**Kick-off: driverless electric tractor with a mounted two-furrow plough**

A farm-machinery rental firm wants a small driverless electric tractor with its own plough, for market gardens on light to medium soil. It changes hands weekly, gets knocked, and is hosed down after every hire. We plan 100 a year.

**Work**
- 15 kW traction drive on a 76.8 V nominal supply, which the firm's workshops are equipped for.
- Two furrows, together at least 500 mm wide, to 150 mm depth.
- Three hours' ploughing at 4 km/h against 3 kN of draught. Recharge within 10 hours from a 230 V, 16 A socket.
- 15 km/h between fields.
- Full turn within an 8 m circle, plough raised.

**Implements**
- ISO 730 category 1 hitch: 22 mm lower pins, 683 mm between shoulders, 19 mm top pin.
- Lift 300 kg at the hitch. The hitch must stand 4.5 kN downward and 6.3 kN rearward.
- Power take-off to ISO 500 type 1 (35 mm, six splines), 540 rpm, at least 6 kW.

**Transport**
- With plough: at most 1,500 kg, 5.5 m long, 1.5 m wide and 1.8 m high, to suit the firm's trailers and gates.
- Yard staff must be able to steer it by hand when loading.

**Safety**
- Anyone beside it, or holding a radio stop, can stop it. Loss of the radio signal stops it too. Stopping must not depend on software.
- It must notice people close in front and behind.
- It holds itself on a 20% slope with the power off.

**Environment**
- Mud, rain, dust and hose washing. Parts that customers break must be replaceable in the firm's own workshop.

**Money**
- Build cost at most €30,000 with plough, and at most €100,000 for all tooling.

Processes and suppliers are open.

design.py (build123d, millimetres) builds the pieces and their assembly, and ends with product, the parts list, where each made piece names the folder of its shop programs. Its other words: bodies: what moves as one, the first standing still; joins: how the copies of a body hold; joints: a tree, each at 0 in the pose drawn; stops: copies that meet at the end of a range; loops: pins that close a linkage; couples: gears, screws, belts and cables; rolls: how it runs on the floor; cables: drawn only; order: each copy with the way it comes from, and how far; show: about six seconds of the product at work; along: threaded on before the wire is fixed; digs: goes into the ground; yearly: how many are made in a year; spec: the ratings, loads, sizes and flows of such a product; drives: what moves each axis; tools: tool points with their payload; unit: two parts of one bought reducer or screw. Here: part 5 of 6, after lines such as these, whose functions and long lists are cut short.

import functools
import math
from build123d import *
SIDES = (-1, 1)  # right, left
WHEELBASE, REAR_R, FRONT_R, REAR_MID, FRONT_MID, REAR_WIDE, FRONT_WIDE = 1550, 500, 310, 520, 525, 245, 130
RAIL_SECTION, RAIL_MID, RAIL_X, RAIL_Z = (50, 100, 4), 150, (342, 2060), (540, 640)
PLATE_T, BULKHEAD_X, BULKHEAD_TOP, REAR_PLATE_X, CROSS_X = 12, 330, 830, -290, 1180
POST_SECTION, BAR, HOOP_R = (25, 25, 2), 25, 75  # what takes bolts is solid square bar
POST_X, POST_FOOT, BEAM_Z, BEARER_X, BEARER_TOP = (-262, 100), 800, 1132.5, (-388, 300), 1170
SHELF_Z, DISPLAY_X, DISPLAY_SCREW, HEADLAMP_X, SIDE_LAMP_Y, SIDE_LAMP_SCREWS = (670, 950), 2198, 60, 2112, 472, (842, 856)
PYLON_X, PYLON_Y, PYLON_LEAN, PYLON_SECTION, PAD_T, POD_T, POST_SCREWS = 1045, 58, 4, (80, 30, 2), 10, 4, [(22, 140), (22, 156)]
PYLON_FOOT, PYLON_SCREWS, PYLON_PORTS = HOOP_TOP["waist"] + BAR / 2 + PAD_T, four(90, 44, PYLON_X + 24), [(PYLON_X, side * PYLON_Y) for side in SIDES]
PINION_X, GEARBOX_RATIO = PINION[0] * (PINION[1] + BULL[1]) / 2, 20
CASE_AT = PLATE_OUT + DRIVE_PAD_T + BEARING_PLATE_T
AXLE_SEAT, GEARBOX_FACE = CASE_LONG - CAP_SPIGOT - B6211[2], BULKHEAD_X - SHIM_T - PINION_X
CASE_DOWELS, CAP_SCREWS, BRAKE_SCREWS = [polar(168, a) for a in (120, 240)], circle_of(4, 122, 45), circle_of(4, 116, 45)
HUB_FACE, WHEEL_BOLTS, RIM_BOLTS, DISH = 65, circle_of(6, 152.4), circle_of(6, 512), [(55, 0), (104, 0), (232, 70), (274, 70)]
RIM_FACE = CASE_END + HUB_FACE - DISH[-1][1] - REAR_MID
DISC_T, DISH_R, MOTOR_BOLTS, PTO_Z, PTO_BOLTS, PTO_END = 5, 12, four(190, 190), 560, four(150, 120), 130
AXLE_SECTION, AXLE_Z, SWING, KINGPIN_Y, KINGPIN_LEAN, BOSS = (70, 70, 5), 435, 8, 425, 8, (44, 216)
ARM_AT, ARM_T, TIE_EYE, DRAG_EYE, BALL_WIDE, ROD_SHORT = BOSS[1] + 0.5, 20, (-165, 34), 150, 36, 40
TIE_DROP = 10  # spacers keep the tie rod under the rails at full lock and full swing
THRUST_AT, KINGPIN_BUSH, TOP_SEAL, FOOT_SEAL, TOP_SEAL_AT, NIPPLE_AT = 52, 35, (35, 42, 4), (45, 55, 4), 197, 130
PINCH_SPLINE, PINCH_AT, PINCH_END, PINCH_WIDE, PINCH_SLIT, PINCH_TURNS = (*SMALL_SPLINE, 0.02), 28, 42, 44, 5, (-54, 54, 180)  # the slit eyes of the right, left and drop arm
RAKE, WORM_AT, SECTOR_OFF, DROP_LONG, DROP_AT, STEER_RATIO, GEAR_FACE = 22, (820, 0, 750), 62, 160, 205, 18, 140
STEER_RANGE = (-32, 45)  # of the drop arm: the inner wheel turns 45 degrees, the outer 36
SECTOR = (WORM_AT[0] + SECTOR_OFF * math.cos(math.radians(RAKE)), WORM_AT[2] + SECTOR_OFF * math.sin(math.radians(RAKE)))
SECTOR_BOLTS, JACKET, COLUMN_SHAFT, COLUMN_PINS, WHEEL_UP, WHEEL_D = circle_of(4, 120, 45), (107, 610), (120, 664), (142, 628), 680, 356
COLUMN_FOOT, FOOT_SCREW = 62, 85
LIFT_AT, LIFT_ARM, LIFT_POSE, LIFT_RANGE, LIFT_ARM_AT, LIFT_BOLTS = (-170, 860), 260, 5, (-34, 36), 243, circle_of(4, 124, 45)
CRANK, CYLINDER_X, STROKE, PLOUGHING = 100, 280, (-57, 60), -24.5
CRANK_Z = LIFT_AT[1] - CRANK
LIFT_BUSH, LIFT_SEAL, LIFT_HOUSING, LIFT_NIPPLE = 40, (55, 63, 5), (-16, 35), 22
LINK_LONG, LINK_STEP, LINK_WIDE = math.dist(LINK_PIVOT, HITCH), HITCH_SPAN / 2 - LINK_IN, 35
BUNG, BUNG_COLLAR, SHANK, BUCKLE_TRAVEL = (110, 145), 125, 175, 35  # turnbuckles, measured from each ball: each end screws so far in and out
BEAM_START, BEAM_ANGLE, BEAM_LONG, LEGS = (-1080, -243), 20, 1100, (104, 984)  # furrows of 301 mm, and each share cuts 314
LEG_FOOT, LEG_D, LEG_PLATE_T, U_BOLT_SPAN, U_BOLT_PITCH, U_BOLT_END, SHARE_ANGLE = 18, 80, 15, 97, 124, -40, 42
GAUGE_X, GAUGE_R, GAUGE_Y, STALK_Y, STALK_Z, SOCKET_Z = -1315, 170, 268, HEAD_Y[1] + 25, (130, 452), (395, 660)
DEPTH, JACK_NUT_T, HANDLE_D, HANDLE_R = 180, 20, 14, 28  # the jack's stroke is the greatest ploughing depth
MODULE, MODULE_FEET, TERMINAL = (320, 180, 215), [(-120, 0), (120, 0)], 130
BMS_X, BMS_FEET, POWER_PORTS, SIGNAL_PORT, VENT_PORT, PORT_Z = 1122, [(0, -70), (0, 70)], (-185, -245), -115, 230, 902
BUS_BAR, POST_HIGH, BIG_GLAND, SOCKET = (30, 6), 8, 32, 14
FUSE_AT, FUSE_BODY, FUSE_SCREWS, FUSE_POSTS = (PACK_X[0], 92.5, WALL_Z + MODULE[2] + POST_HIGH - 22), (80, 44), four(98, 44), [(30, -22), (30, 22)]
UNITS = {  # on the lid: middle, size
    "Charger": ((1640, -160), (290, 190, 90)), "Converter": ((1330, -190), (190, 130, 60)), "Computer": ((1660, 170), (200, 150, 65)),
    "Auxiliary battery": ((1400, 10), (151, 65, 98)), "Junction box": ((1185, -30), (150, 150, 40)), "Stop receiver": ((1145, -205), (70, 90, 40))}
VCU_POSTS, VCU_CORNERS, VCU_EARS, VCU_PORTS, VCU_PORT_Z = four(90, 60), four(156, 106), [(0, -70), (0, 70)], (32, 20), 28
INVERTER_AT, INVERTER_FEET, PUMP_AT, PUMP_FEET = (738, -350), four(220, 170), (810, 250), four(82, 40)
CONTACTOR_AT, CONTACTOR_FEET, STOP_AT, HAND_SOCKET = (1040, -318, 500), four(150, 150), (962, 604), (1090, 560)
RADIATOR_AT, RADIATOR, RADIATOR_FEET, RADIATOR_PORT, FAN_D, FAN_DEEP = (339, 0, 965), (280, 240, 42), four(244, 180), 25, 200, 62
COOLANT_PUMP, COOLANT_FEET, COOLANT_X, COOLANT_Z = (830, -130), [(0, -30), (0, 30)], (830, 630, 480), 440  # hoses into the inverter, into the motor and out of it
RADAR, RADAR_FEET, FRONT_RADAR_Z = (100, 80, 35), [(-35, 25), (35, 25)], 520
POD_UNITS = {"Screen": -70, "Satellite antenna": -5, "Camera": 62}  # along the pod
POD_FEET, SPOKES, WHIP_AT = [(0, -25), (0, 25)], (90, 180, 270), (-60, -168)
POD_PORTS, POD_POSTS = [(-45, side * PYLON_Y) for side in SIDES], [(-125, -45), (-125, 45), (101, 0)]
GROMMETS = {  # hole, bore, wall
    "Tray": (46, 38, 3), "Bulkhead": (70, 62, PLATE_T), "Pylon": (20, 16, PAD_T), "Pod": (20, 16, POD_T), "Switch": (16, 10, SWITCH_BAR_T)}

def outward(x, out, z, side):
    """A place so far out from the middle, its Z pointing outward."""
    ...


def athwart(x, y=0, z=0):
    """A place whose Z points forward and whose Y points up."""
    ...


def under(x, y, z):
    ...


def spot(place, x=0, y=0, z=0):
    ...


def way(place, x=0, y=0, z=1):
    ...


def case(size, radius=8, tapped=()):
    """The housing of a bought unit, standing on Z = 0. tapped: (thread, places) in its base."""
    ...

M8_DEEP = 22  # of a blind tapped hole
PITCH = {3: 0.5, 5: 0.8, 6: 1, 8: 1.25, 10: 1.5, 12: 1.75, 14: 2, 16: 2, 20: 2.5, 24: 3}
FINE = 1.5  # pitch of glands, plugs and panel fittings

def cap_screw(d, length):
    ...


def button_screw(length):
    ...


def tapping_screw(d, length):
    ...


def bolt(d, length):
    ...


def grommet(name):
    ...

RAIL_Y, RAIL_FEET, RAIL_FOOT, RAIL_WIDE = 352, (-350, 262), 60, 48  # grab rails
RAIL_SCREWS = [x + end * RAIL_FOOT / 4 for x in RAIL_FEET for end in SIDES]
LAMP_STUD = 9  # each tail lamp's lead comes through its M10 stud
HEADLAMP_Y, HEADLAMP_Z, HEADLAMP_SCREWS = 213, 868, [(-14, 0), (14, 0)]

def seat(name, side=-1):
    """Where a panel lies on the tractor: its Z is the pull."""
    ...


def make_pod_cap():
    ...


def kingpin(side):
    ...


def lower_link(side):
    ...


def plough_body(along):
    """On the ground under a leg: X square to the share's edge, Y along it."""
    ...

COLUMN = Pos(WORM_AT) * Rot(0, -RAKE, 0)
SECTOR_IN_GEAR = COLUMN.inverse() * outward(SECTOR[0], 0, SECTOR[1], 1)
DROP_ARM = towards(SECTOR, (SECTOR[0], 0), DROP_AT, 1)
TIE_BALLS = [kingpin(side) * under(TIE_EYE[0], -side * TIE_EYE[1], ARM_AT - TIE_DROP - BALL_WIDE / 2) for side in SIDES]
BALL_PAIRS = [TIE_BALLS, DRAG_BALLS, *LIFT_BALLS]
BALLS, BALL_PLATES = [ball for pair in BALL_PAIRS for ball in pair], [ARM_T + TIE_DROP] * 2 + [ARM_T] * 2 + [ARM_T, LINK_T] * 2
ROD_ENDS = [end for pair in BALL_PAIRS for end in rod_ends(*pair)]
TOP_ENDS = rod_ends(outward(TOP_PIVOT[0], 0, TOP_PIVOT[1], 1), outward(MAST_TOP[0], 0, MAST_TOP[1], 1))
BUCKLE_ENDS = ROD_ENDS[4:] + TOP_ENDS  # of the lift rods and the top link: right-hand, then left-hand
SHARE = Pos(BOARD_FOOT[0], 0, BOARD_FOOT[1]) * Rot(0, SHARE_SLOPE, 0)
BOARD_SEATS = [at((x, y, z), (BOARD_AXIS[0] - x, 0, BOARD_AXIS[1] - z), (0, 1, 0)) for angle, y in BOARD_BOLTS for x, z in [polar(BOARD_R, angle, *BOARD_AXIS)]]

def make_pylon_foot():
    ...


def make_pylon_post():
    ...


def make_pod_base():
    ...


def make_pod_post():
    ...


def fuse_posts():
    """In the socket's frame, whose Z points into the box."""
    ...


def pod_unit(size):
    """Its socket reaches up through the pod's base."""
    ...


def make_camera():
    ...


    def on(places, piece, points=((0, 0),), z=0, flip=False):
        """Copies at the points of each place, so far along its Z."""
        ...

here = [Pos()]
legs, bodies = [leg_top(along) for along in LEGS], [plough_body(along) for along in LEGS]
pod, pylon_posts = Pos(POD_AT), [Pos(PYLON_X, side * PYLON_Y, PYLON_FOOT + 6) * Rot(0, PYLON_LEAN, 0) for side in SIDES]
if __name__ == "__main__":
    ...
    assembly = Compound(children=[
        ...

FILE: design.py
        *on(here, cap_screw(8, 40), [(x, side * RAIL_Y) for side in SIDES for x in RAIL_SCREWS], BEARER_TOP - BAR, True),  # Grab rail screw
        Pos(0, 0, PYLON_FOOT) * make_pylon_foot(),  # Pylon foot-1
        *on(here, bolt(8, 16), PYLON_SCREWS, PYLON_FOOT + 6),  # Pylon bolt
        *on(pylon_posts, make_pylon_post()),  # Pylon post
        *on([post * outward(x, PYLON_SECTION[1] / 2, z, side) for post, side in zip(pylon_posts, SIDES) for x, z in POST_SCREWS], tapping_screw(4.2, 19)),  # Pylon screw
        pod * Pos(0, 0, -POD_T) * make_pod_base(),  # Pod base-1
        *on([pod], grommet("Pod"), POD_PORTS, -POD_T),  # Pod grommet
        *on([pod], make_pod_post(), POD_POSTS),  # Pod post
        *on([pod], tapping_screw(4.2, 19), POD_POSTS, -POD_T, True),  # Pod cap screw
        pod * make_pod_cap(),  # Pod cap-1
        pod * Pos(POD_UNITS["Satellite antenna"], 0) * case((90, 90, 24), 5, (6, POD_FEET)),  # Satellite antenna-1
        pod * under(POD_UNITS["Screen"], 0, -POD_T) * pod_unit((24, 82, 150)),  # Screen-1
        pod * under(POD_UNITS["Camera"], 0, -POD_T) * make_camera(),  # Camera-1
        *[pod * (under(x, y, -POD_T) if name == "Satellite antenna" else Pos(x, y)) * button_screw(12) for name, x in POD_UNITS.items() for _, y in POD_FEET],  # Pod screw
    ])


# ---------------------------------------------------------------- the product
def of(name, count=1, lot=0):
    """The names of so many copies; lot 0 is the first set (the right side), lot 1 the next."""
    return [f"{name}-{lot * count + k + 1}" for k in range(count)]


def one_each(names, lot=0):
    return [f"{name}-{lot + 1}" for name in names.split(", ")]


def made(material, finish, names):
    return {name: {"folder": name.lower().replace(" ", "_"), "material": material, "finish": finish} for name in names.split(", ")}


def bought(name, grams, finish="zinc steel", material="steel", *threads):
    return {"bought": name, "grams": grams, "finish": finish, "material": material, **({"threads": [t for some in threads for t in some]} if threads else {})}


def threads(d, places, z0, z1, place=Pos(), male=False, pitch=0):
    return [{"male": male, "d": d, "pitch": pitch or PITCH[d], "from": spot(place, x, y, z0), "to": spot(place, x, y, z1)} for x, y in places]


def bearing(name, kind, grams):
    return {f"{name} inner ring": bought(f"ball bearing {kind}", 0.3 * grams, "steel"), f"{name} outer ring": bought(f"ball bearing {kind}", 0.7 * grams, "steel")}


def joined(kind, copy, others):
    return [[other, copy, kind] for other in others]


def put(copies, come=None, travel=60, *then):
    """A step of the order; then: further ways and distances, outward from the place."""
    step = {"put": [copies] if isinstance(copies, str) else copies}
    if then:
        return {**step, "path": [Vector(along) * far for along, far in zip((come, *then[::2]), (travel, *then[1::2]))]}
    return {**step, "from": come, "travel": travel} if come else step


def aside(name, steps, *moves):
    return [{"group": name, "steps": steps}, put("@" + name, *moves)]


def hinge(name, on, moves, point, axis=(0, 1, 0), **more):
    return {"name": name, "type": "hinge", "on": on, "moves": moves, "at": point, "axis": axis, **more}


BLACK, SILVER, WHITE, GREY, RED = "#17181a paint", "#b4b9c0 paint", "#eceef0 paint", "#929cab paint", "#d2382c paint"
TOP, BELOW, AHEAD, BEHIND, LEFT, RIGHT, MIDDLE = (0, 0, 1), (0, 0, -1), (1, 0, 0), (-1, 0, 0), (0, 1, 0), (0, -1, 0), [(0, 0)]
HANDS = list(enumerate(zip(("right", "left"), SIDES)))
MOTOR = "liquid-cooled permanent-magnet traction motor 72 V 15 kW 48 N m with resolver, IP67"
GEARBOX = "two-range differential gearbox 20:1 and 10:1 with 12 V shift and lock"
STEERING = "worm steering gearbox 18:1 with 12 V 500 W motor, torque sensor and absolute encoder"
CYLINDER = "single-acting hydraulic cylinder 63/35 x 117, 16 MPa, with position sensor and sealed, self-lubricating eyes"
BRAKE = "spring-applied, hydraulically released wet multi-disc brake 400 N m, open at 3 MPa"
PTO = "planetary gear motor 72 V 7.5 kW 5.6:1 with its own inverter, 540 rpm"
LINCH_PIN = "linch pin DIN 11023 11 x 45 with spring ring clip"
SERVICE_PLUG = "manual service disconnect with 630 A 150 V DC fuse, IP67"
BALL_SOCKET = "weld-in ball socket for lower links, category 1"
TOP_LINK_ENDS, LIFT_ROD_ENDS = (f"ball end M20, bore {bore}, one of a right- and left-hand pair" for bore in (19.3, 16))
REAR_WHEEL, FRONT_WHEEL, HANDWHEEL = "tractor tyre 9.5-24 R1 on rim W8 x 24", "three-rib tyre 5.00-14 F2 on wheel 4J x 14", "three-spoke steering wheel 356 mm"

pieces = {
    **made("structural steel S355", BLACK, "Frame rail, Cross member, Side plate, Bulkhead, Bulkhead rib, Rear plate, Cradle plate, Swing stop, Cylinder lug, Top link lug, Link bar, Bearing plate, "
           "Axle beam, Pivot sleeve, Kingpin boss, Right steering arm, Left steering arm, Drop arm, Lift shaft, Lift crank, Lift housing, Lift arm, Lower link, Drive pad, Top link tube, Lift rod, Steering stop"),
    **made("mild steel S235", BLACK, "Front plate, Bumper stay, Waist hoop, Nose hoop, Deck post, Deck beam, Rail bearer, Belly tray, Inlet bracket, Contactor shelf, Battery bearer, Steering bracket, "
           "Pylon pad, Pylon foot, Pylon post, Pod base, Wheel disc, Wheel spoke, PTO guard, Column foot, Column jacket, Switch bar, "
           "Battery floor, Battery side, Battery front, Battery back, Battery flange, Shaft washer, Radiator plate"),
    **made("mild steel S235", SILVER, "Bumper"),
    **made("structural steel S355", "#8b8d90 paint", "Step cover"),
    **made("mild steel S235", "zinc steel", "Arm washer, Pin washer, Deck spacer, Lift collar, Brace spacer, Tie spacer, Gearbox shim, Gear collar, Pin flag"),
    **made("steel C45", BLACK, "Rear hub, Front hub, Seal cap, Tie rod, Drag link"),
    **made("steel C45", "blackened steel", "Pilot sleeve"),
    **made("steel C45", "zinc steel", "Axle pin, Top link pin, Column shaft"),
    **made("alloy steel 42CrMo4", "zinc steel", "Cylinder pin"),
    **made("alloy steel 42CrMo4", "blackened steel", "Wheel shaft, Kingpin, Spindle"),
    **made("case-hardening steel 16MnCr5", "steel", "Pinion shaft, Bull gear"),
    **made("cast iron", BLACK, "Drive case, Wheel weight"),
    **made("structural steel S355", RED, "Head beam, Main beam, Side beam, Beam cap, Hitch plate, Hitch bar, Hitch pin, Mast lug, Mast bar, Brace, Brace lug, Leg, Leg plate, Frog rib, "
           "Frog plate, Frog side, Frog saddle, Socket stay, Stalk socket, Socket cap, Stalk, Stalk nut, Depth screw, Stalk handle, Gauge axle, Gauge hub, Gauge spider, Gauge rim"),
    **made("wear steel 450 HB", "blackened steel", "Share"),
    **made("wear steel 450 HB", RED, "Landside, Mouldboard"),
    **made("aluminium 5052-H32", GREY, "Deck plate"),
    **made("aluminium 5052-H32", "aluminium", "Battery lid, Controller lid, Scoop backing"),
    **made("aluminium 6061-T6", "aluminium", "Controller case"),
    **made("aluminium 6063-T6", GREY, "Deck bead"),
    **made("aluminium A356", GREY, "Grab rail"),
    **made("copper", "tin", "Short bus bar, Long bus bar, Fuse bus bar"),
    **made("acetal (POM)", "black plastic", "Column bush"),
    **made("ASA", "#a9aeb6 plastic", "Right switch pod, Left switch pod"),
    **made("FR4", "green plastic", "Controller board"),
    **made("ABS", SILVER, "Right flank, Left flank, Tail panel, Lamp trim"),
    **made("ABS", WHITE, "Right band, Left band, Right cheek, Left cheek, Pod cap"),
    **made("ABS", GREY, "Bonnet, Right deck wing, Left deck wing, Dash, Tail hood, Scoop, Scoop fin"),
    **made("ABS", "#4a4e55 paint", "Right rear arch, Left rear arch"),
    **made("ABS", BLACK, "Nose, Right front arch, Left front arch, Right lamp housing, Left lamp housing"),
    **made("ABS", "black plastic", "Tail rib, Deck rib, Waist rib, Bonnet rib, Nose rib, Display shelf, Lamp shelf, Tail gusset, Arch liner, "
           "Rib splice, Rear hook, Front hook, Bonnet lug, Dash lug, Dash foot, Pod post, Haunch rib, Wing rib, Sill rib, Arch rib, Upper cleat, Lower cleat, Rear cleat, Wing cleat, Cowl cleat"),
    **made("acrylic", "white plastic", "Light guide"),
    # Screws in tapped metal holes are set with medium-strength thread locker, but for those of terminals and earths
    **{name: {"bought": size} for size, names in {
        "ISO4762 M5x8": "Earth screw", "ISO4762 M5x10": "Unit screw, Clip screw", "ISO4762 M6x20": "Lid screw", "CLINCH M6": "Step nut", "ISO4762 M8x30": "Cap screw, Brake screw",
        "ISO4762 M8x40": "Grab rail screw, Rear radar screw", "ISO4762 M10x30": "Steering gear screw", "ISO4762 M10x50": "Case screw", "ISO4762 M12x25": "Lift housing screw",
        "ISO4762 M12x50": "Motor screw", "ISO4017 M8x16": "Terminal bolt, Pylon bolt, Flag bolt", "ISO4017 M8x20": "Tray bolt, Radiator bolt, Front radar bolt", "ISO4017 M8x80": "Deck bolt",
        "ISO4017 M10x20": "Arm bolt", "ISO4017 M12x20": "Front wheel bolt, Mount bolt", "ISO4017 M12x35": "PTO bolt, Rim bolt", "ISO4017 M14x20": "Wheel bolt",
        "ISO4017 M16x35": "Shaft bolt", "ISO4017 M16x50": "Mast bolt", "ISO4017 M16x80": "Ball bolt", "ISO4017 M16x90": "Brace bolt, Tie bolt", "ISO7040 M8": "Deck nut",
        "ISO7040 M10": "Pinch nut", "ISO7040 M16": "Ball nut, Mast nut, Leg nut", "ISO7040 M20": "Spindle nut", "DIN137 M10": "Lamp washer", "ISO4035 M10": "Lamp nut", "ISO4035 M16": "Rod nut", "ISO4035 M20": "Top link nut, Lift rod nut",
        "ISO7089 M20": "Spindle washer", "ISO7380 M6x12": "Step screw, Pod screw, Fuse screw, Scoop screw", "ISO10642 M10x20": "Share screw, Mouldboard screw", "ISO10642 M10x25": "Landside screw",
        "ISO4017 M10x60": "Pinch bolt", "ISO4762 M12x20": "Stop peg", "ORING 102x2": "Cap O-ring", "ORING 57x2": "Hub O-ring",
        "ISO4026 M8x10": "Jacket screw", "ISO2338 8x24": "Case dowel, Pad dowel", "ISO4762 M3x12": "Board screw", "ISO4762 M5x16": "Controller screw",
        "TAPPING 4.2x19": "Switch pod screw, Pod cap screw, Pylon screw"}.items() for name in names.split(", ")},
    **{name: bought(f"hexagon flange bolt DIN 6921 M{d}x{length}", d * d * (length + 22) / 165, "zinc steel", "steel", threads(d, MIDDLE, 0, -length, male=True)) for name, d, length in (
        ("Display screw", 6, 20), ("Headlamp screw", 6, 20), ("Side lamp screw", 6, 20), ("Rib bolt", 8, 45), ("Bonnet bolt", 8, 45))},
    **{name: bought("flange lock nut DIN 6926 M8", 8, "zinc steel", "steel", threads(8, MIDDLE, 0, 9)) for name in ("Rib nut", "Bonnet nut")},
    "Module bolt": bought("sealing flange bolt M8x20 with captive NBR ring", 16, "zinc steel", "steel", threads(8, MIDDLE, 0, -20, male=True)),
    "Oil plug": bought("taper screw plug DIN 906 M16 x 1.5", 12, "zinc steel", "steel", threads(16, MIDDLE, 0, -10, male=True, pitch=FINE)),  # drawn parallel
    "Linch pin": bought(LINCH_PIN, 58),
    "Linch ring": {**bought(LINCH_PIN, 7, "zinc steel", "spring steel"), "flexible": True},  # 3 mm spring wire; it is swung open while the pin goes in, and springs shut
    **{name: bought(f"spring pin ISO 8752 6 x {length}", 0.14 * length) for name, length in (
        ("Gauge spring pin", 40), ("Column pin", 32), ("Depth stop pin", 28))},
    **bearing("Pinion", "6207 C3", 290), **bearing("Gear", "6208 C3", 370), **bearing("Axle", "6211 C3", 610), **bearing("Spindle", "6207-2RS", 290), **bearing("Tip", "6206-2RS", 200),
    "Thrust shaft ring": bought("thrust ball bearing 51107", 40, "steel"),
    "Thrust housing ring": bought("thrust ball bearing 51107", 40, "steel"),
    "Flanged bush": bought("flanged bronze bush 35 x 41 x 30", 130, "bronze", "bronze"),
    "Kingpin bush": bought("bronze bush 35 x 41 x 35", 110, "bronze", "bronze"),
    "Gauge bush": bought("sintered bronze bush 25 x 32 x 25", 60, "bronze", "bronze"),
    "Lift bush": bought("bronze bush 55 x 63 x 40 with grease hole", 250, "bronze", "bronze"),
    "Pinion seal": bought("lip seal 40 x 55 x 7 NBR", 15, "black rubber", "rubber NBR"),
    "Hub seal": bought("lip seal 75 x 95 x 10 NBR", 45, "black rubber", "rubber NBR"),
    "Hub cap": bought("rubber grease cap 62 mm NBR", 30, "black rubber", "rubber NBR"),
    "Case seal": bought("O-ring 335 x 3 NBR", 9, "black rubber", "rubber NBR"),
    "Lid seal": bought("O-ring 820 x 5 EPDM", 60, "black rubber", "rubber EPDM"),
    "Traction stator": bought(MOTOR, 34000, "aluminium", "aluminium"),
    "Traction rotor": bought(MOTOR, 16000, "steel"),
    "Gearbox case": bought(GEARBOX, 52000, BLACK, "cast iron", threads(12, MOTOR_BOLTS, 0, -26, athwart(GEARBOX_FACE))),
    "Gearbox input": bought(GEARBOX, 800, "steel"),
    "Gearbox output": bought(GEARBOX, 800, "steel"),
    "Brake body": bought(BRAKE, 4600, BLACK, "steel", threads(8, BRAKE_SCREWS, 0, M8_DEEP)),
    "Brake hub": bought(BRAKE, 1500, "steel"),
    "PTO motor": bought(PTO, 32000, BLACK, "aluminium", threads(12, PTO_BOLTS, 0, -30)),
    "PTO stub": bought(PTO, 2200, "blackened steel"),
    "Rear rim": bought(REAR_WHEEL, 18000, BLACK, "steel", threads(12, RIM_BOLTS, RIM_FACE, RIM_FACE - 12)),
    "Rear tyre": bought(REAR_WHEEL, 30000, "black rubber", "rubber NR"),
    "Front rim": bought(FRONT_WHEEL, 6500, BLACK),
    "Front tyre": bought(FRONT_WHEEL, 7000, "black rubber", "rubber NR"),
    "Rod end": bought("rod end M16 female with wide ball", 190, "zinc steel", "steel", threads(16, MIDDLE, 64, 34)),
    "Rod ball": bought("rod end M16 female with wide ball", 60, "steel"),
    "Top link end": bought(TOP_LINK_ENDS, 600, "blackened steel", "steel", threads(20, MIDDLE, 45, SHANK, male=True)),
    "Top link ball": bought(TOP_LINK_ENDS, 170, "steel"),
    "Lift rod end": bought(LIFT_ROD_ENDS, 520, "blackened steel", "steel", threads(20, MIDDLE, 45, SHANK, male=True)),
    "Lift rod ball": bought(LIFT_ROD_ENDS, 100, "steel"),
    **{f"{hand}-hand bung": bought(f"weld-in tube bung M20 {hand.lower()}-hand", 115, BLACK, "steel", threads(20, MIDDLE, *BUNG)) for hand in ("Right", "Left")},
    "Link boss": bought(BALL_SOCKET, 280, BLACK),
    "Link ball": bought(BALL_SOCKET, 220, "steel"),
    "Chain eye": bought("eye bolt DIN 580 M12", 180, "zinc steel", "steel", threads(12, MIDDLE, 0, -20.5, male=True)),
    "U bolt": bought("square U-bolt M16, grade 8.8, for 80 x 100 section", 570, "zinc steel", "steel", threads(16, [(side * U_BOLT_SPAN / 2, 0) for side in SIDES], U_BOLT_END, -5, outward(0, 0, 0, 1), male=True)),
    "Handle grip": bought("push-on rubber grip for 14 mm rod", 25, "black rubber", "rubber EPDM"),
    "Grease nipple": bought("grease nipple DIN 71412 A M6", 3, "zinc steel", "steel", threads(6, MIDDLE, 0, -5.5, male=True)),
    "Pivot seal": bought("V-ring seal 50 NBR", 5, "black rubber", "rubber NBR"),
    **{name: bought("grease seal {} x {} x {} NBR".format(*size), 5, "black rubber", "rubber NBR") for name, size in (("Kingpin seal", TOP_SEAL), ("Thrust seal", FOOT_SEAL), ("Lift seal", LIFT_SEAL))},
    "Steering gear": bought(STEERING, 15000, BLACK, "aluminium", threads(10, SECTOR_BOLTS, GEAR_FACE, GEAR_FACE - 24, SECTOR_IN_GEAR)),
    "Steering worm": bought(STEERING, 1200, "steel"),
    "Sector shaft": bought(STEERING, 2800, "steel", "steel", threads(10, MIDDLE, DROP_AT + ARM_T, DROP_AT)),
    "Steering wheel": bought(HANDWHEEL, 1700, "black plastic"),
    "Wheel trim": bought(HANDWHEEL, 100, "aluminium", "aluminium"),
    "Cylinder barrel": bought(CYLINDER, 6500, BLACK),
    "Cylinder rod": bought(CYLINDER, 2600, "chrome"),
    "Power pack": bought("hydraulic power pack 72 V 2 kW, 16 MPa, 6 l/min, with 12 V raise, lower/float and brake valves, accumulator and 4 l tank", 18500, BLACK, "steel",
                         threads(8, PUMP_FEET, 0, 20)),
    "Rubber mount": bought("anti-vibration mount 50 x 30, M12 stud and socket", 170, "black rubber", "steel", threads(12, MIDDLE, 30, 14), 
                           threads(12, MIDDLE, 0, -PLATE_T, male=True)),  # rubber bonded between two steel plates
    **{f"{name} grommet": bought(f"rubber grommet {hole} x {bore} for a {wall} mm wall", hole / 4, "black rubber", "rubber EPDM") for name, (hole, bore, wall) in GROMMETS.items()},
    **{name: bought(f"{kind} M{d} x 1.5, IP68", grams, "black plastic", "PA6", threads(d, MIDDLE, 0, -long, male=True, pitch=FINE)) for name, kind, d, long, grams in (
        ("Power gland", "cable gland with sealing washer", BIG_GLAND, 9, 32), ("Signal gland", "cable gland with sealing washer", 12, 9, 4),
        ("Battery vent", "breather with a burst membrane for 10 kPa and sealing washer", BIG_GLAND, 9, 20),
        ("Loom socket", "sealed 16-pole panel socket with a lead to a Micro-Fit plug", VCU_PORTS[0], 9, 45), ("Data socket", "sealed 4-pole panel socket with a lead to a Micro-Fit plug", VCU_PORTS[1], 9, 20),
        ("Mains inlet", "mains inlet 230 V 16 A with earth contact and cap", BIG_GLAND, 14, 55))},
    **{name: bought(f"gland lock nut M{d} x 1.5", d * d / 100, "nickel", "brass", threads(d, MIDDLE, 0, 4, pitch=FINE)) for name, d in (("Large gland nut", BIG_GLAND), ("Small gland nut", 12), ("Button nut", 22))},
    "Cable clip": bought("nylon P-clip 10 mm", 2, "black plastic", "PA6"),
    "Earth lug": bought("toothed earth lug M5", 2, "tin", "copper"),  # only the palm of each lug is drawn
    "Pack fuse": bought(SERVICE_PLUG, 420, "orange plastic", "PA6"),
    "Fuse socket": bought(SERVICE_PLUG, 380, "black plastic", "PA6", threads(6, FUSE_SCREWS, 0, 10), *(threads(8, MIDDLE, 0, -16, post) for post in fuse_posts())),
    "Controller seal": bought("O-ring 150 x 3 EPDM", 4, "black rubber", "rubber EPDM"),
    "Board spacer": bought("spacer 3.2 x 6 x 5", 0.8, "nickel", "brass"),
    "Radiator": bought("radiator 2 kW with header tank, filler cap and guarded thermostatic fan 12 V 80 W", 3400, BLACK, "aluminium", threads(8, RADIATOR_FEET, 0, 20)),
    "Coolant pump": bought("coolant pump 12 V 40 W, 12 l/min, with CAN", 650, "black plastic", "aluminium", threads(8, COOLANT_FEET, 0, 20)),
    "Radar": bought("person-detecting radar 12 V 4 W, 0.2 to 15 m over 150 degrees, with CAN and a stop contact, IP69K", 300, "black plastic", "aluminium", threads(8, RADAR_FEET, 0, 20)),
    "Stop receiver": bought("radio emergency-stop receiver 12 V, two channels, opens when the signal is lost, IP67", 320, "black plastic", "aluminium"),
    "Cell module": bought("LiFePO4 battery module 12.8 V 314 Ah with thermistor", 24000, "#2f5f9e plastic", "aluminium", threads(8, MODULE_FEET, 0, 20),
                          threads(8, [(side * TERMINAL, 0) for side in SIDES], MODULE[2] + POST_HIGH, MODULE[2] - 8)),
    "Battery manager": bought("battery management and protection unit (BMS) 24S with current sensor", 1400, "aluminium", "aluminium", threads(8, BMS_FEET, 0, 20)),
    "Cable lug": bought("cable lug 150 mm2 M8", 35, "copper", "copper"),
    "Charger": bought("isolated on-board charger 230 V to 87.6 V, 3.3 kW, with mains fuse, IP67", 5000, "aluminium", "aluminium"),
    "Converter": bought("DC-DC converter 72 V to 13.8 V 1 kW, IP67", 1900, "aluminium", "aluminium"),
    "Computer": bought("guidance computer 12 V 30 W with RTK receiver, inertial unit and modem, IP67", 2000, "black plastic", "aluminium"),
    "Auxiliary battery": bought("lead-acid battery 12 V 6.5 Ah in its holder", 2300, "black plastic", "ABS"),
    "Junction box": bought("fuse and junction box 12 V with CAN hub, 28 keyed sockets, IP67", 900, "black plastic", "PA6"),
    "Inverter": bought("liquid-cooled traction motor controller 72 V 450 A, IP67", 6500, "aluminium", "aluminium", threads(8, INVERTER_FEET, 0, 20)),
    "Contactor unit": bought("power distribution unit 800 A with fuses, contactor, precharge, pump relay, safety relay and capped socket for a hand control", 6000, BLACK, "aluminium", threads(8, CONTACTOR_FEET, 0, 20),
                             threads(22, MIDDLE, 0, -24, outward(STOP_AT[0] - CONTACTOR_AT[0], 120, STOP_AT[1] - CONTACTOR_AT[2], -1), pitch=FINE)),
    "Stop button": bought("emergency stop switch 60 mm, two channels, M22", 90, "#d8261e plastic", "PA6", threads(22, MIDDLE, 0, -20, male=True, pitch=FINE)),
    "Key bank": bought("CAN keypad with four rocker switches 12 V", 90, "black plastic", "PA6"),
    "Pod button": bought("push button 19 mm, 12 V, IP67", 20, "steel", "stainless steel"),
    "Display": bought("outdoor display 12 inch 12 V 15 W", 1600, "#1c4f8f plastic", "aluminium", threads(6, [(0, side * DISPLAY_SCREW) for side in SIDES], 0, 15)),
    "Headlamp": bought("LED headlamp 12 V 15 W", 380, "chrome", "aluminium", threads(6, HEADLAMP_SCREWS, 0, -15)),
    "Side lamp": bought("LED side lamp 12 V 3 W", 140, "white plastic", "PC", threads(6, [(z - sum(SIDE_LAMP_SCREWS) / 2, 0) for z in SIDE_LAMP_SCREWS], 0, 14, athwart(0))),
    "Tail light bar": bought("LED tail lamp bar, red, 12 V 1 W", 70, "#e0301e plastic", "PC", threads(10, MIDDLE, 0, -LAMP_STUD, male=True)),
    "Reversing lamp": bought("LED reversing lamp 12 V 1 W", 35, "white plastic", "PC", threads(10, MIDDLE, 0, -LAMP_STUD, male=True)),
    "Satellite antenna": bought("GNSS antenna, multi-band", 300, "white plastic", "aluminium", threads(6, POD_FEET, 0, 15)),
    "Screen": bought("touch display 6 inch 12 V 4 W", 350, "black plastic", "aluminium", threads(6, POD_FEET, 0, 15)),
    "Camera": bought("stereo obstacle camera 12 V 4 W", 450, "black plastic", "aluminium", threads(6, POD_FEET, 0, 15)),
    "Whip antenna": bought("whip antenna for radio stop and corrections, M8 stud", 60, "blackened steel", "steel", threads(8, MIDDLE, 0, -14, male=True)),
}
# Tie rod and drag link are set by turning an end once its bolt is out
pieces["Depth screw"]["threads"] = threads(16, MIDDLE, STALK_Z[1] - 1, STALK_Z[1] + JACK_NUT_T + DEPTH - 5, male=True)
pieces["Stalk nut"]["threads"] = threads(16, MIDDLE, JACK_NUT_T, 0)


def ball_set(k):
    if k < len(TIE_BALLS):
        return one_each("Rod ball, Tie bolt, Ball nut, Tie spacer", k)
    return [f"Rod ball-{k + 1}" if k < 4 else f"Lift rod ball-{k - 3}", f"Ball bolt-{k - 1}", f"Ball nut-{k + 1}"]


def rod_set(rod, k):
    return [rod, *of("Rod end", 2, k), *of("Rod nut", 2, k)]


bodies = {
    "frame": [],
    "motor rotor": one_each("Traction rotor, Gearbox input"),
    "pto": of("PTO stub"),
    "axle": one_each("Axle beam, Pivot sleeve") + of("Flanged bush", 2) + of("Kingpin boss", 2) + of("Kingpin bush", 4) + [
        c for k in (0, 1) for c in one_each("Thrust housing ring, Thrust seal, Kingpin seal, Pivot seal, Steering stop, Grease nipple", k)],
    "tie rod": rod_set("Tie rod-1", 0),
    "drag link": rod_set("Drag link-1", 1),
    "drop arm": one_each("Drop arm, Sector shaft") + one_each("Arm washer, Arm bolt, Pinch bolt, Pinch nut", 2) + ball_set(2),
    "steering wheel": one_each("Steering wheel, Wheel trim, Column shaft, Steering worm") + of("Column pin", 2),
    "lift shaft": ["Lift shaft-1", "Cylinder pin-2", *one_each("Pin flag, Flag bolt", 2), *of("Lift crank", 2), *of("Lift arm", 2), *of("Lift collar", 2), *of("Shaft washer", 2, 1),
                   *of("Shaft bolt", 2, 1), *ball_set(4), *ball_set(6)],
    "barrel": of("Cylinder barrel"),
    "ram": of("Cylinder rod"),
    "top link": of("Top link end"),
    "top link nut": of("Top link nut"),
    "turnbuckle": of("Top link tube") + one_each("Right-hand bung, Left-hand bung", 2),
    "top link tail": of("Top link end", 1, 1),
    "plough": [*one_each("Head beam, Main beam, Beam cap, Side beam, Hitch bar, Brace, Brace lug, Brace spacer, Brace bolt, Stalk socket, Socket cap"),
               *(c for k in (0, 1) for c in one_each("Hitch plate, Hitch pin, Mast lug, Mast bar, Leg, Leg plate, Mouldboard, Frog rib, Frog plate, Frog side, Frog saddle, Share, Landside, Socket stay", k)),
               *of("Mast bolt", 3), *of("Mast nut", 4), *of("U bolt", 4), *of("Leg nut", 8), *of("Share screw", 6), "Top link pin-2", *one_each("Pin flag, Flag bolt", 4),
               *of("Linch pin", 2, 1), *of("Linch ring", 2, 1), *of("Mouldboard screw", 8), *of("Landside screw", 4), "Link ball-2", "Link ball-4", "Top link ball-2"],
    "depth crank": one_each("Depth screw, Depth stop pin, Stalk handle, Handle grip"),
    "stalk": one_each("Stalk, Stalk nut, Gauge axle, Gauge spring pin") + ["Pin washer-1"],
    "gauge wheel": one_each("Gauge hub, Gauge spider, Gauge rim") + of("Gauge bush", 2) + ["Grease nipple-6"],
}
joints = [
    hinge("motor rotor", "frame", "motor rotor", (RAIL_X[0] + 170, 0, REAR_R), AHEAD),
    hinge("pto", "frame", "pto", (REAR_PLATE_X + 30, 0, PTO_Z), AHEAD),
    hinge("axle swing", "frame", "axle", (WHEELBASE, 0, AXLE_Z), AHEAD, range=[-SWING, SWING], holds_by="load"),  # the ground moves it
    hinge("steering", "frame", "drop arm", (SECTOR[0], GEAR_FACE, SECTOR[1]), RIGHT, range=STEER_RANGE),
    hinge("steering wheel", "frame", "steering wheel", spot(COLUMN, z=COLUMN_FOOT), way(COLUMN)),
    hinge("lift", "frame", "lift shaft", (LIFT_AT[0], 0, LIFT_AT[1]), range=LIFT_RANGE),
    hinge("barrel", "frame", "barrel", (CYLINDER_X, 0, CRANK_Z)),
    hinge("ram", "barrel", "ram", (CYLINDER_X - 200, 0, CRANK_Z), BEHIND, type="slide", range=STROKE),
]
for k, (hand, side) in HANDS:
    bodies[f"{hand} rear wheel"] = [*one_each("Wheel shaft, Bull gear, Gear collar, Gear inner ring, Axle inner ring, Rear hub, Shaft washer, Shaft bolt, Wheel disc, Wheel weight, Rear rim, Rear tyre", k),
                                    *of("Wheel spoke", 6, k), *of("Wheel bolt", 6, k), *of("Rim bolt", 6, k)]
    bodies[f"{hand} pinion"] = one_each("Pinion shaft, Brake hub, Gearbox output, Pinion inner ring", k) + of("Gear inner ring", 1, k + 2)
    bodies[f"{hand} knuckle"] = [f"{hand.title()} steering arm-1", *ball_set(k), *(ball_set(3) if k else []),
                                 *one_each("Kingpin, Spindle, Thrust shaft ring, Spindle inner ring, Tip inner ring, Spindle washer, Spindle nut, Arm washer, Arm bolt, Pinch bolt, Pinch nut, Stop peg", k)]
    bodies[f"{hand} front wheel"] = one_each("Front hub, Spindle outer ring, Tip outer ring, Hub cap, Front rim, Front tyre", k) + of("Front wheel bolt", 4, k)
    bodies[f"{hand} lower link"] = [f"Lower link-{k + 1}", f"Chain eye-{2 * k + 2}"] + of("Link boss", 2, k) + ball_set(5 + 2 * k)
    bodies[f"{hand} lift rod"] = one_each("Lift rod, Lift rod nut, Right-hand bung, Left-hand bung", k) + of("Lift rod end", 2, k)  # its levelling screw is taken as locked
    joints += [hinge(f"{hand} rear wheel", "frame", f"{hand} rear wheel", (0, side * REAR_MID, REAR_R)),
               hinge(f"{hand} pinion", "frame", f"{hand} pinion", (PINION_X, side * CASE_AT, REAR_R)),
               hinge(f"{hand} kingpin", "axle", f"{hand} knuckle", spot(kingpin(side), z=sum(BOSS) / 2), way(kingpin(side))),
               hinge(f"{hand} front wheel", f"{hand} knuckle", f"{hand} front wheel", (WHEELBASE, side * FRONT_MID, FRONT_R)),
               hinge(f"{hand} lower link", "frame", f"{hand} lower link", lower_link(side).position)]  # the sway that its check chain leaves it is left out
RODS = [("tie rod", "right knuckle", "left knuckle"), ("drag link", "drop arm", "left knuckle"), ("right lift rod", "lift shaft", "right lower link"), ("left lift rod", "lift shaft", "left lower link")]
UNLOCKED = {"after": {"top link nut": -BUCKLE_TRAVEL * 360 / PITCH[20]}}
joints += [*(hinge(rod, first, rod, a.position, (b.position - a.position).normalized(), type="ball") for (rod, first, _), (a, b) in zip(RODS, BALL_PAIRS)),
           hinge("top link", "frame", "top link", TOP_ENDS[0].position),
           *(hinge(name, on, name, spot(TOP_ENDS[end], z=z), way(TOP_ENDS[0]), type="screw", pitch=hand * PITCH[20], range=[mm * 360 / PITCH[20] for mm in travel], **more)
             for name, on, end, z, hand, travel, more in (("top link nut", "top link", 0, BUNG[0] - 5, 1, (-BUCKLE_TRAVEL, 0), {}),
                                                          ("turnbuckle", "top link", 0, BUNG_COLLAR, 1, (-BUCKLE_TRAVEL, BUCKLE_TRAVEL), UNLOCKED),
                                                          ("top link tail", "turnbuckle", 1, BUNG_COLLAR, -1, (-BUCKLE_TRAVEL, BUCKLE_TRAVEL), UNLOCKED))),
           hinge("hitch", "right lower link", "plough", spot(lower_link(-1), LINK_LONG, 0, LINK_STEP)),
           hinge("depth crank", "plough", "depth crank", (GAUGE_X, STALK_Y, SOCKET_Z[1]), BELOW, range=[0, DEPTH * 360 / PITCH[16]]),  # the thread locks itself
           hinge("depth", "plough", "stalk", (GAUGE_X, STALK_Y, STALK_Z[1]), TOP, type="slide", range=[0, DEPTH]),
           hinge("gauge wheel", "stalk", "gauge wheel", (GAUGE_X, GAUGE_Y, GAUGE_R))]

# MIG welds, run all round on the battery box; the shell is bonded to its ribs with methacrylate adhesive, but bonnet, dash and pod cap unbolt
joins = [
    *joined("weld", "Bulkhead-1", of("Frame rail", 2) + of("Cylinder lug", 2) + one_each("Bulkhead rib, Radiator plate")), *joined("weld", "Rear plate-1", of("Top link lug", 2)),
    *joined("weld", "Front plate-1", of("Bumper stay", 2)), *joined("weld", "Bumper-1", of("Bumper stay", 2)), ["Pylon pad-1", "Waist hoop-1", "weld"],
    *joined("weld", "Axle beam-1", of("Kingpin boss", 2) + of("Pivot sleeve")), *joined("press", "Pivot sleeve-1", of("Flanged bush", 2)), ["Pin flag-1", "Axle pin-1", "weld"],
    *joined("weld", "Column jacket-1", one_each("Switch bar, Column foot")), *joined("press", "Column shaft-1", of("Column pin", 2)), ["Drop arm-1", "Sector shaft-1", "clamp"],
    *joined("weld", "Lift shaft-1", of("Lift crank", 2)), *joined("snap", "Link bar-1", of("Linch ring", 2)), *joined("weld", "Top link tube-1", one_each("Right-hand bung, Left-hand bung", 2)),
    *joined("weld", "Head beam-1", one_each("Main beam, Side beam") + of("Hitch plate", 2) + of("Mast lug", 2)), *joined("weld", "Main beam-1", one_each("Side beam, Beam cap, Brace lug")),
    *joined("weld", "Hitch bar-1", of("Hitch plate", 2) + of("Hitch pin", 2)), ["Socket cap-1", "Stalk socket-1", "weld"],
    *joined("weld", "Stalk-1", one_each("Gauge axle, Stalk nut")), ["Stalk handle-1", "Depth screw-1", "weld"], ["Depth stop pin-1", "Depth screw-1", "press"], ["Handle grip-1", "Stalk handle-1", "press"],
    *joined("weld", "Gauge spider-1", one_each("Gauge hub, Gauge rim")), *joined("press", "Gauge hub-1", of("Gauge bush", 2)), ["Gauge spring pin-1", "Gauge axle-1", "press"],
    *(join for rim in one_each("Battery floor, Battery flange") for join in joined("weld", rim, of("Battery side", 2) + one_each("Battery front, Battery back"))),
    ["Inlet bracket-1", "Belly tray-1", "weld"], *joined("press", "Belly tray-1", of("Step nut", 8)), *joined("snap", "Belly tray-1", of("Tray grommet", 3)),
    *(join for wall in one_each("Bulkhead, Pylon pad, Pod base, Switch bar") for name in GROMMETS if wall.startswith(name) for join in joined("snap", wall, of(f"{name} grommet", 2))),
    *joined("weld", "Pylon foot-1", of("Pylon post", 2)), *joined("weld", "Pod base-1", of("Pylon post", 2)), *joined("glue", "Pod cap-1", of("Pod post", 3)), *joined("glue", "Deck plate-1", of("Deck bead", 2)),
    *joined("glue", "Bonnet-1", of("Rear hook", 2) + of("Front hook", 2) + of("Bonnet lug", 2)), *joined("glue", "Dash-1", of("Dash lug", 2) + of("Dash foot", 2)),
    *joined("glue", "Scoop-1", of("Scoop fin", 5) + one_each("Tail panel, Tail hood")), ["Light guide-1", "Nose-1", "glue"], *joined("glue", "Rib splice-1", of("Bonnet rib", 2)),
]
for k, (hand, side) in HANDS:
    n, Hand = k + 1, hand.title()
    joins += [
        *joined("weld", f"Frame rail-{n}", [*one_each("Cross member, Front plate, Waist hoop, Nose hoop, Belly tray"), *of("Cradle plate", 2), *of("Battery bearer", 2), f"Swing stop-{n}",
                                            ("Contactor shelf-1", "Steering bracket-1")[k]]),
        *joined("weld", f"Side plate-{n}", [*one_each("Bulkhead, Bulkhead rib, Rear plate, Link bar"), f"Frame rail-{n}", f"Drive pad-{n}", *of("Deck post", 4)[k::2]]),
        *joined("weld", f"Deck beam-{n}", of("Deck post", 2, k) + of("Rail bearer", 2)), *joined("weld", f"Wheel disc-{n}", of("Wheel spoke", 6, k)),
        *joined("weld", f"Battery side-{n}", one_each("Battery front, Battery back")), *([f"Spindle-{n}", f"Kingpin-{n}", kind] for kind in ("press", "weld")),
        *joined("weld", f"Leg-{n}", one_each("Leg plate, Frog rib, Frog side, Frog saddle", k)), *joined("weld", f"Frog rib-{n}", one_each("Frog saddle, Frog plate", k)),
        [f"Frog side-{n}", f"Frog plate-{n}", "weld"], *joined("weld", f"Socket stay-{n}", one_each("Side beam, Stalk socket")),
        *joined("press", f"Bearing plate-{n}", [f"Pilot sleeve-{n}", *of("Case dowel", 2, k)]), [f"Pinion seal-{n}", f"Pilot sleeve-{n}", "press"], [f"Pad dowel-{n}", f"Drive pad-{n}", "press"],
        *joined("press", f"Pinion shaft-{n}", [f"Pinion inner ring-{n}", f"Gear inner ring-{n + 2}"]), *joined("press", f"Wheel shaft-{n}", one_each("Gear inner ring, Axle inner ring", k)),
        [f"Hub seal-{n}", f"Seal cap-{n}", "press"], *joined("press", f"Kingpin boss-{n}", of("Kingpin bush", 2, k) + one_each("Kingpin seal, Thrust seal", k)),
        *joined("weld", f"Steering stop-{n}", ["Axle beam-1", f"Kingpin boss-{n}"]), [f"Pivot seal-{n}", "Pivot sleeve-1", "press"], [f"{Hand} steering arm-1", f"Kingpin-{n}", "clamp"],
        *joined("press", f"Front hub-{n}", one_each("Spindle outer ring, Tip outer ring, Hub cap", k)), *joined("press", f"Lift housing-{n}", [f"Lift bush-{n}", *of("Lift seal", 2, k)]),
        [f"Pin flag-{n + 1}", f"Cylinder pin-{n}", "weld"], [f"Pin flag-{n + 3}", f"Top link pin-{n}", "weld"], [f"Linch ring-{n + 2}", f"Hitch pin-{n}", "snap"],
        *joined("glue", f"{Hand} switch pod-1", one_each("Key bank, Pod button", k)),
        *joined("weld", f"Lower link-{n}", of("Link boss", 2, k)), *joined("weld", f"Lift rod-{n}", one_each("Right-hand bung, Left-hand bung", k)),
        *joined("glue", f"Tail rib-{n}", one_each(f"{Hand} deck wing, {Hand} band, {Hand} flank, {Hand} rear arch") + of("Tail gusset", 1, k)),
        *joined("glue", f"Deck rib-{n}", one_each(f"{Hand} deck wing, {Hand} band, {Hand} flank, {Hand} rear arch") + of("Arch liner", 1, k)),
        *joined("glue", f"Waist rib-{n}", one_each(f"{Hand} band, {Hand} flank, {Hand} front arch") + of("Arch liner", 1, k)),
        *(join for rib_name, more in (("Haunch", one_each(f"{Hand} deck wing, {Hand} rear arch")), ("Wing", []), ("Sill", of(f"{Hand} front arch")))
          for join in joined("glue", f"{rib_name} rib-{n}", one_each(f"{Hand} band, {Hand} flank") + more + of("Arch liner", 1, k))),
        *(join for cleat in one_each("Wing cleat, Cowl cleat", k) for join in joined("glue", cleat, one_each(f"{Hand} deck wing, {Hand} band"))),
        *joined("glue", f"Rear cleat-{n}", one_each(f"{Hand} flank, {Hand} rear arch")),
        *(join for rib_name in ("Bonnet", "Arch") for join in joined("glue", f"{rib_name} rib-{n}", one_each(f"{Hand} band, {Hand} flank, {Hand} front arch"))),
        *joined("glue", f"Upper cleat-{n}", one_each(f"{Hand} flank, {Hand} front arch") + of("Nose rib", 1, k)),
        *joined("glue", f"Lower cleat-{n}", one_each(f"{Hand} flank, {Hand} front arch, {Hand} cheek")), [f"Lamp trim-{n}", f"{Hand} lamp housing-1", "glue"],
        *joined("glue", f"Nose rib-{n}", one_each(f"{Hand} band, {Hand} cheek") + one_each("Display shelf, Lamp shelf", k)),
        *(join for shelf in one_each("Display shelf, Lamp shelf", k) for join in joined("glue", shelf, one_each(f"Nose, {Hand} cheek"))),
        *joined("glue", "Tail panel-1", [f"Tail gusset-{n}", f"{Hand} lamp housing-1"]),
    ]


def pinned(pin, n, *moves):
    return [*aside(f"pin {n}", [put(pin), put(f"Pin flag-{n}", moves[0])], *moves), put(f"Flag bolt-{n}", *moves)]

def final_drive(k, side):
    """All bearings but the wheel shaft's outer one, which follows the case, are pressed on their shafts at the bench; their outer rings then slide into the seats."""
    n, out, inward = k + 1, (0, side, 0), (0, -side, 0)
    return [put(f"Pad dowel-{n}", out),
            *aside(f"bearing plate {n}", [put(f"Bearing plate-{n}"), put(f"Pilot sleeve-{n}", out), put(f"Pinion seal-{n}", out), put(of("Case dowel", 2, k) + of("Case seal", 1, k), out)], out, 60),
            *aside(f"gear set {n}", [
                put(f"Wheel shaft-{n}"), put(f"Bull gear-{n}", inward, 100), put(f"Gear collar-{n}", inward), put(one_each("Gear inner ring, Gear outer ring", k), inward),
                *aside(f"pinion {n}", [put(f"Pinion shaft-{n}"), put(one_each("Gear inner ring, Gear outer ring", k + 2), inward, 160),
                                       put(one_each("Pinion inner ring, Pinion outer ring", k), out)], AHEAD, 60)], out, 170),
            put(f"Drive case-{n}", out, 420), put(of("Case screw", 10, k), out),
            put(of("Oil plug", 3, k), out), put(one_each("Axle inner ring, Axle outer ring", k), out, 100), put(f"Cap O-ring-{n}", out, 90), put(f"Seal cap-{n}", out, 90), put(of("Cap screw", 4, k), out),
            put(f"Hub seal-{n}", out, 90), *aside(f"rear hub {n}", [put(f"Rear hub-{n}"), put(f"Hub O-ring-{n}", (0, -side, 0))], out, 90),
            put(f"Shaft washer-{n}", out), put(f"Shaft bolt-{n}", out)]


def pinched(n, head):
    return [put(f"Pinch bolt-{n}", head, 65), put(f"Pinch nut-{n}", -head, 20)]


def knuckle(k, hand, side):
    n, out, up = k + 1, (0, side, 0), way(kingpin(side))
    return [put(f"Kingpin bush-{2 * k + 1}", -up), put(f"Kingpin bush-{2 * k + 2}", up), put(f"Kingpin seal-{n}", up), put(one_each("Thrust shaft ring, Thrust housing ring", k), -up),
            put(f"Thrust seal-{n}", -up), put(f"Grease nipple-{n}", AHEAD), *aside(f"knuckle {n}", [put(f"Spindle-{n}"), put(f"Kingpin-{n}", up, 80)], -up, 220),
            *aside(f"arm {n}", [put(f"{hand.title()} steering arm-1"), put(f"Stop peg-{n}", -up)], up, 60), put(f"Arm washer-{n}", up), put(f"Arm bolt-{n}", up),
            *pinched(n, way(kingpin(side) * Rot(0, 0, PINCH_TURNS[k]), 0, -side, 0)),
            *aside(f"front hub {n}", [put(f"Front hub-{n}"), put(one_each("Spindle inner ring, Spindle outer ring", k), (0, -side, 0)),
                                      put(one_each("Tip inner ring, Tip outer ring", k), out)], out, 140),
            put(f"Spindle washer-{n}", out), put(f"Spindle nut-{n}", out), put(f"Hub cap-{n}", out)]


def ball_bolted(e):
    _, screw, nut, *spacers = ball_set(e)
    return [*(put(spacer, BEHIND) for spacer in spacers), put(screw, way(BALLS[e]), 85 + TIE_DROP * len(spacers)), put(nut, -way(BALLS[e]), 30)]


def rod_fitted(rod, k, come):
    ends = (2 * k, 2 * k + 1)
    return [*aside(f"rod {k + 1}", [put(rod), *(step for e in ends for step in (put(f"Rod nut-{e + 1}", -way(ROD_ENDS[e])), put(one_each("Rod end, Rod ball", e), -way(ROD_ENDS[e]))))], come, 40),
            *(step for e in ends for step in ([put(f"Ball nut-{e + 1}", BEHIND), ball_bolted(e)[0]] if "Drag" in rod else ball_bolted(e)))]


def buckle_fitted(k, tube, name, lot, *moves):
    out = way(BUCKLE_ENDS[2 * k])
    return aside(f"turnbuckle {k + 1}", [put(of(tube, 1, lot)), put(of("Right-hand bung", 1, k), -out), put(of("Left-hand bung", 1, k), out), put(of(f"{name} nut", 1, lot), -out),
                                         *(put(one_each(f"{name} end, {name} ball", 2 * lot + end), out * side, 80) for end, side in enumerate(SIDES))], *moves)


def plough_body_fitted(k):
    n, body = k + 1, plough_body(LEGS[k])
    return [*aside(f"plough body {n}", [put(f"Leg-{n}"), put(f"Leg plate-{n}", TOP), put(f"Frog rib-{n}", way(body, 1, 0, 0)), put(f"Frog side-{n}", LEFT), put(f"Frog plate-{n}", way(body * SHARE)),
                                        put(f"Frog saddle-{n}", way(body, 1, 0, 1)), put(f"Landside-{n}", LEFT), put(of("Landside screw", 2, k), LEFT), put(f"Mouldboard-{n}", way(body * SHARE), 100),
                                        *(put(screw, way(body * place), 30) for screw, place in zip(of("Mouldboard screw", 4, k), BOARD_SEATS)),
                                        put(f"Share-{n}", way(body * SHARE)), put(of("Share screw", 3, k), way(body * SHARE))], BELOW, 60),
            put(of("U bolt", 2, k), TOP, 150), *(put(nut, BELOW, 30) for nut in of("Leg nut", 4, k))]


def wheels_fitted(k, side):
    n, out = k + 1, (0, side, 0)
    return [*aside(f"rear wheel {n}", [put(f"Wheel disc-{n}"), put(of("Wheel spoke", 6, k), out), put(one_each("Rear rim, Rear tyre", k), (0, -side, 0), 200),
                                         put(f"Wheel weight-{n}", out, 110), put(of("Rim bolt", 6, k), out, 130)], out, 260),
            put(of("Wheel bolt", 6, k), out), put(one_each("Front rim, Front tyre", k), out, 160), put(of("Front wheel bolt", 4, k), out)]


def shell_half(k, hand, side):
    def fitted(name):
        return put(f"{hand.title()} {name}-1", seat(name, side).z_dir, 100)
    return aside(f"{hand} half", [
        put(f"{hand.title()} band-1"), put(one_each("Tail rib, Deck rib, Waist rib, Bonnet rib, Nose rib, Haunch rib, Wing rib, Sill rib, Arch rib", k), BELOW),
        put(one_each("Display shelf, Lamp shelf, Upper cleat", k), (0, -side, 0)), put(of("Arch liner", 1, k), BELOW), put(of("Tail gusset", 1, k), BEHIND), put(of("Headlamp", 1, k), BELOW), put(of("Headlamp screw", 2, k), TOP, 30),
        *map(fitted, ("flank", "cheek", "front arch", "rear arch", "deck wing")), put(one_each("Lower cleat, Rear cleat", k), (0, -side, 0)), put(one_each("Wing cleat, Cowl cleat", k), BELOW, 30, (0, -side, 0), 250),
        put(of("Side lamp", 1, k), (0, side, 0)), put(of("Side lamp screw", 2, k), BEHIND, 25)], BEHIND, 100)


UP_COLUMN = way(COLUMN)
order = [
    # frame
    put("Bulkhead-1"), put(of("Cylinder lug", 2), BEHIND), put(of("Frame rail", 2) + of("Bulkhead rib"), AHEAD), put(of("Cradle plate", 2) + of("Cross member"), BELOW, 120), put(of("Swing stop", 2), BELOW),
    *(put(f"{name}-{k + 1}", (0, side, 0)) for k, (_, side) in HANDS for name in ("Side plate", "Drive pad")), put("Rear plate-1", BEHIND), put(of("Top link lug", 2), BEHIND), put("Link bar-1", LEFT, 470),
    put("Front plate-1", AHEAD), put(of("Bumper stay", 2), AHEAD), put("Bumper-1", AHEAD), put(of("Battery bearer", 2) + one_each("Waist hoop, Nose hoop"), TOP), put("Steering bracket-1", TOP),
    put(one_each("Pylon pad, Radiator plate"), TOP), put(of("Deck post", 4), TOP, 150), put(of("Deck beam", 2), TOP), put(of("Rail bearer", 2), TOP), put("Belly tray-1", BELOW), put("Contactor shelf-1", RIGHT),
    put("Inlet bracket-1", AHEAD), put(of("Step nut", 4), BELOW, 20, RIGHT, 400), put(of("Step nut", 4, 1), BELOW, 20, LEFT, 400),
    # traction
    put(of("Bulkhead grommet", 2), BEHIND, 120), put("PTO guard-1", BEHIND), put(one_each("PTO motor, PTO stub"), AHEAD, 225, BELOW, 500), put(of("PTO bolt", 4), BEHIND),
    *aside("gearbox", [put(one_each("Gearbox case, Gearbox input") + of("Gearbox output", 2)), *(put(one_each("Brake body, Brake hub", k), (0, side, 0)) for k, (_, side) in HANDS)], BELOW, 340),
    *(put(of("Brake screw", 4, k), (0, side, 0)) for k, (_, side) in HANDS), put("Gearbox shim-1", BELOW, 300),
    put(one_each("Traction stator, Traction rotor"), AHEAD, 180, TOP, 900), put(of("Motor screw", 2), AHEAD), put(of("Motor screw", 2, 1), AHEAD, 150),
    *(step for k, (_, side) in HANDS for step in final_drive(k, side)),
    # front axle and steering
    *aside("front axle", [put("Axle beam-1"), put("Pivot sleeve-1", AHEAD, 100), put("Kingpin boss-1", RIGHT), put("Kingpin boss-2", LEFT), put(of("Steering stop", 2), AHEAD),
                          *(put(f"{name}-{k + 1}", (side, 0, 0)) for k, (_, side) in HANDS for name in ("Flanged bush", "Pivot seal")),
                          *(step for k, (hand, side) in HANDS for step in knuckle(k, hand, side)), *rod_fitted("Tie rod-1", 0, BELOW)], BELOW, 200),
    *pinned("Axle pin-1", 1, BEHIND, 150), put("Grease nipple-5", AHEAD),
    put(one_each("Steering gear, Steering worm, Sector shaft"), RIGHT, 100), put(of("Steering gear screw", 4), LEFT), put("Drop arm-1", LEFT), put("Arm washer-3", LEFT), put("Arm bolt-3", LEFT),
    *pinched(3, way(DROP_ARM, 0, -1, 0)), *rod_fitted("Drag link-1", 1, (0, 1, 1)), put("Column shaft-1", UP_COLUMN), put("Column pin-1", way(COLUMN, -1, 0, 0)),
    *aside("column", [put("Column foot-1"), put("Column jacket-1", UP_COLUMN), put("Switch bar-1", UP_COLUMN, 150), put("Column bush-1", UP_COLUMN), put(of("Switch grommet", 2), UP_COLUMN, 20),
                      put(one_each("Right switch pod, Left switch pod"), UP_COLUMN), put(of("Switch pod screw", 4), -UP_COLUMN), put(of("Key bank", 2) + of("Pod button", 2), UP_COLUMN)], UP_COLUMN, 620),
    put("Jacket screw-1", RIGHT, 20), put("Jacket screw-2", LEFT, 20),
    # lift
    put(one_each("Cylinder barrel, Cylinder rod"), BEHIND, 70, TOP, 240, BEHIND, 700), *pinned("Cylinder pin-1", 2, RIGHT, 80),
    *aside("lift shaft", [put("Lift shaft-1"), put("Lift crank-1", RIGHT, 260), put("Lift crank-2", LEFT, 260)], TOP, 150),
    *(step for k, (_, side) in HANDS for out in [(0, side, 0)] for step in (
        *aside(f"lift housing {k + 1}", [put(of("Lift housing", 1, k)), put(of("Lift bush", 1, k), out), put(f"Lift seal-{2 * k + 1}", (0, -side, 0)), put(f"Lift seal-{2 * k + 2}", out),
                                         put(f"Grease nipple-{k + 3}", BEHIND)], out, 100), put(of("Lift housing screw", 4, k), out), put(of("Lift collar", 1, k), out),
        put(of("Lift arm", 1, k), out), put(of("Shaft washer", 1, k + 2), out), put(of("Shaft bolt", 1, k + 2), out))),
    *pinned("Cylinder pin-2", 3, RIGHT, 80, AHEAD, 100, TOP, 600),
    # electrics
    put(of("Tray grommet", 3), AHEAD, 12), put(of("Pylon grommet", 2), TOP), put(of("Cable clip", 4), BELOW, 30), put(of("Clip screw", 4), BELOW, 30),
    put(["Mains inlet-1", "Stop button-2"], LEFT), put(["Large gland nut-4", "Button nut-1", "Earth lug-1"], RIGHT, 30), put("Earth screw-1", RIGHT, 30),
    put(["Radiator-1", "Radar-1"], AHEAD, 80), put(of("Radiator bolt", 4) + of("Front radar bolt", 2), BEHIND), put("Radar-2", BEHIND), put(of("Rear radar screw", 2), AHEAD),
    put("Coolant pump-1", RIGHT, 500), put(one_each("Inverter, Contactor unit"), RIGHT, 330), put("Power pack-1", LEFT, 540), put(of("Tray bolt", 14), BELOW), put("Stop button-1", RIGHT),
    put("Step cover-1", RIGHT), put("Step cover-2", LEFT), put(of("Step screw", 4), TOP, 15), put(of("Step screw", 4, 1), TOP, 15), put(of("Rubber mount", 6), TOP),
    *aside("battery", [put("Battery floor-1"), put(of("Battery side", 2), TOP), put(one_each("Battery front, Battery back"), TOP, 260), put(["Battery flange-1", "Earth lug-2"], TOP), put("Earth screw-2", TOP),
                       put(of("Power gland", 2) + one_each("Signal gland, Battery vent"), BEHIND), put(of("Large gland nut", 3) + of("Small gland nut"), AHEAD),
                       put("Battery manager-1", TOP, 260), put(one_each("Fuse socket, Pack fuse"), AHEAD, 90, TOP, 100), put(of("Fuse screw", 4), BEHIND),
                       put(of("Cell module", 6), TOP, 260), put(of("Module bolt", 14), BELOW),
                       put(of("Short bus bar", 3) + of("Long bus bar") + of("Fuse bus bar", 2) + of("Cable lug", 2), TOP), put(of("Terminal bolt", 14), TOP),
                       *aside("battery lid", [put("Battery lid-1"), put("Lid seal-1", BELOW)], TOP, 60), put(of("Lid screw", 12), TOP)], TOP, 100),
    put(of("Mount bolt", 6), TOP, 30), put(one_each(", ".join(UNITS)), TOP), put(of("Unit screw", 12), TOP, 130, LEFT, 700),
    *aside("controller", [put("Controller case-1"), put(of("Board spacer", 4), TOP), put(one_each("Controller board, Controller seal"), TOP), put(of("Board screw", 4), TOP),
                          put("Loom socket-1", BEHIND), put("Data socket-1", AHEAD), put("Controller lid-1", TOP), put(of("Controller screw", 4), TOP)], TOP, 120),
    put(of("Controller screw", 2, 2), TOP),
    # plough and links
    *aside("plough", [
        put("Head beam-1"), put("Main beam-1", BEHIND), put("Side beam-1", LEFT), put("Beam cap-1", BEHIND), put("Hitch plate-1", RIGHT), put("Hitch plate-2", LEFT), put("Hitch bar-1", LEFT, 540),
        put("Hitch pin-1", RIGHT, 80), put("Hitch pin-2", LEFT, 80), put(of("Mast lug", 2) + of("Brace lug"), TOP), put(of("Socket stay", 2), LEFT), put("Stalk socket-1", LEFT), put("Socket cap-1", TOP),
        *aside("stalk", [put("Stalk nut-1"), put("Depth screw-1", TOP), put("Depth stop pin-1", AHEAD), put("Stalk-1", BELOW), put("Gauge axle-1", LEFT)], BELOW, 320), put("Stalk handle-1", AHEAD), put("Handle grip-1", TOP, 70),
        *aside("gauge wheel", [put("Gauge hub-1"), put("Gauge spider-1", LEFT), put("Gauge rim-1", LEFT), put("Gauge bush-1", RIGHT), put("Gauge bush-2", LEFT), put("Grease nipple-6", AHEAD)], LEFT, 110),
        put("Pin washer-1", LEFT), put("Gauge spring pin-1", AHEAD),
        put("Brace-1", RIGHT), put("Mast bar-2", LEFT), put("Brace spacer-1", RIGHT), put("Mast bar-1", RIGHT), put(["Mast bolt-1", "Brace bolt-1"], RIGHT, 100), put(["Mast bolt-2", "Mast bolt-3"], LEFT),
        put(["Mast nut-1", "Mast nut-4"], LEFT, 30), put(["Mast nut-2", "Mast nut-3"], RIGHT, 30), *plough_body_fitted(0), *plough_body_fitted(1),
        *buckle_fitted(2, "Top link tube", "Top link", 0, AHEAD, 80),
        *pinned("Top link pin-2", 5, RIGHT, 100)], BEHIND, 100),
    *pinned("Top link pin-1", 4, RIGHT, 100),
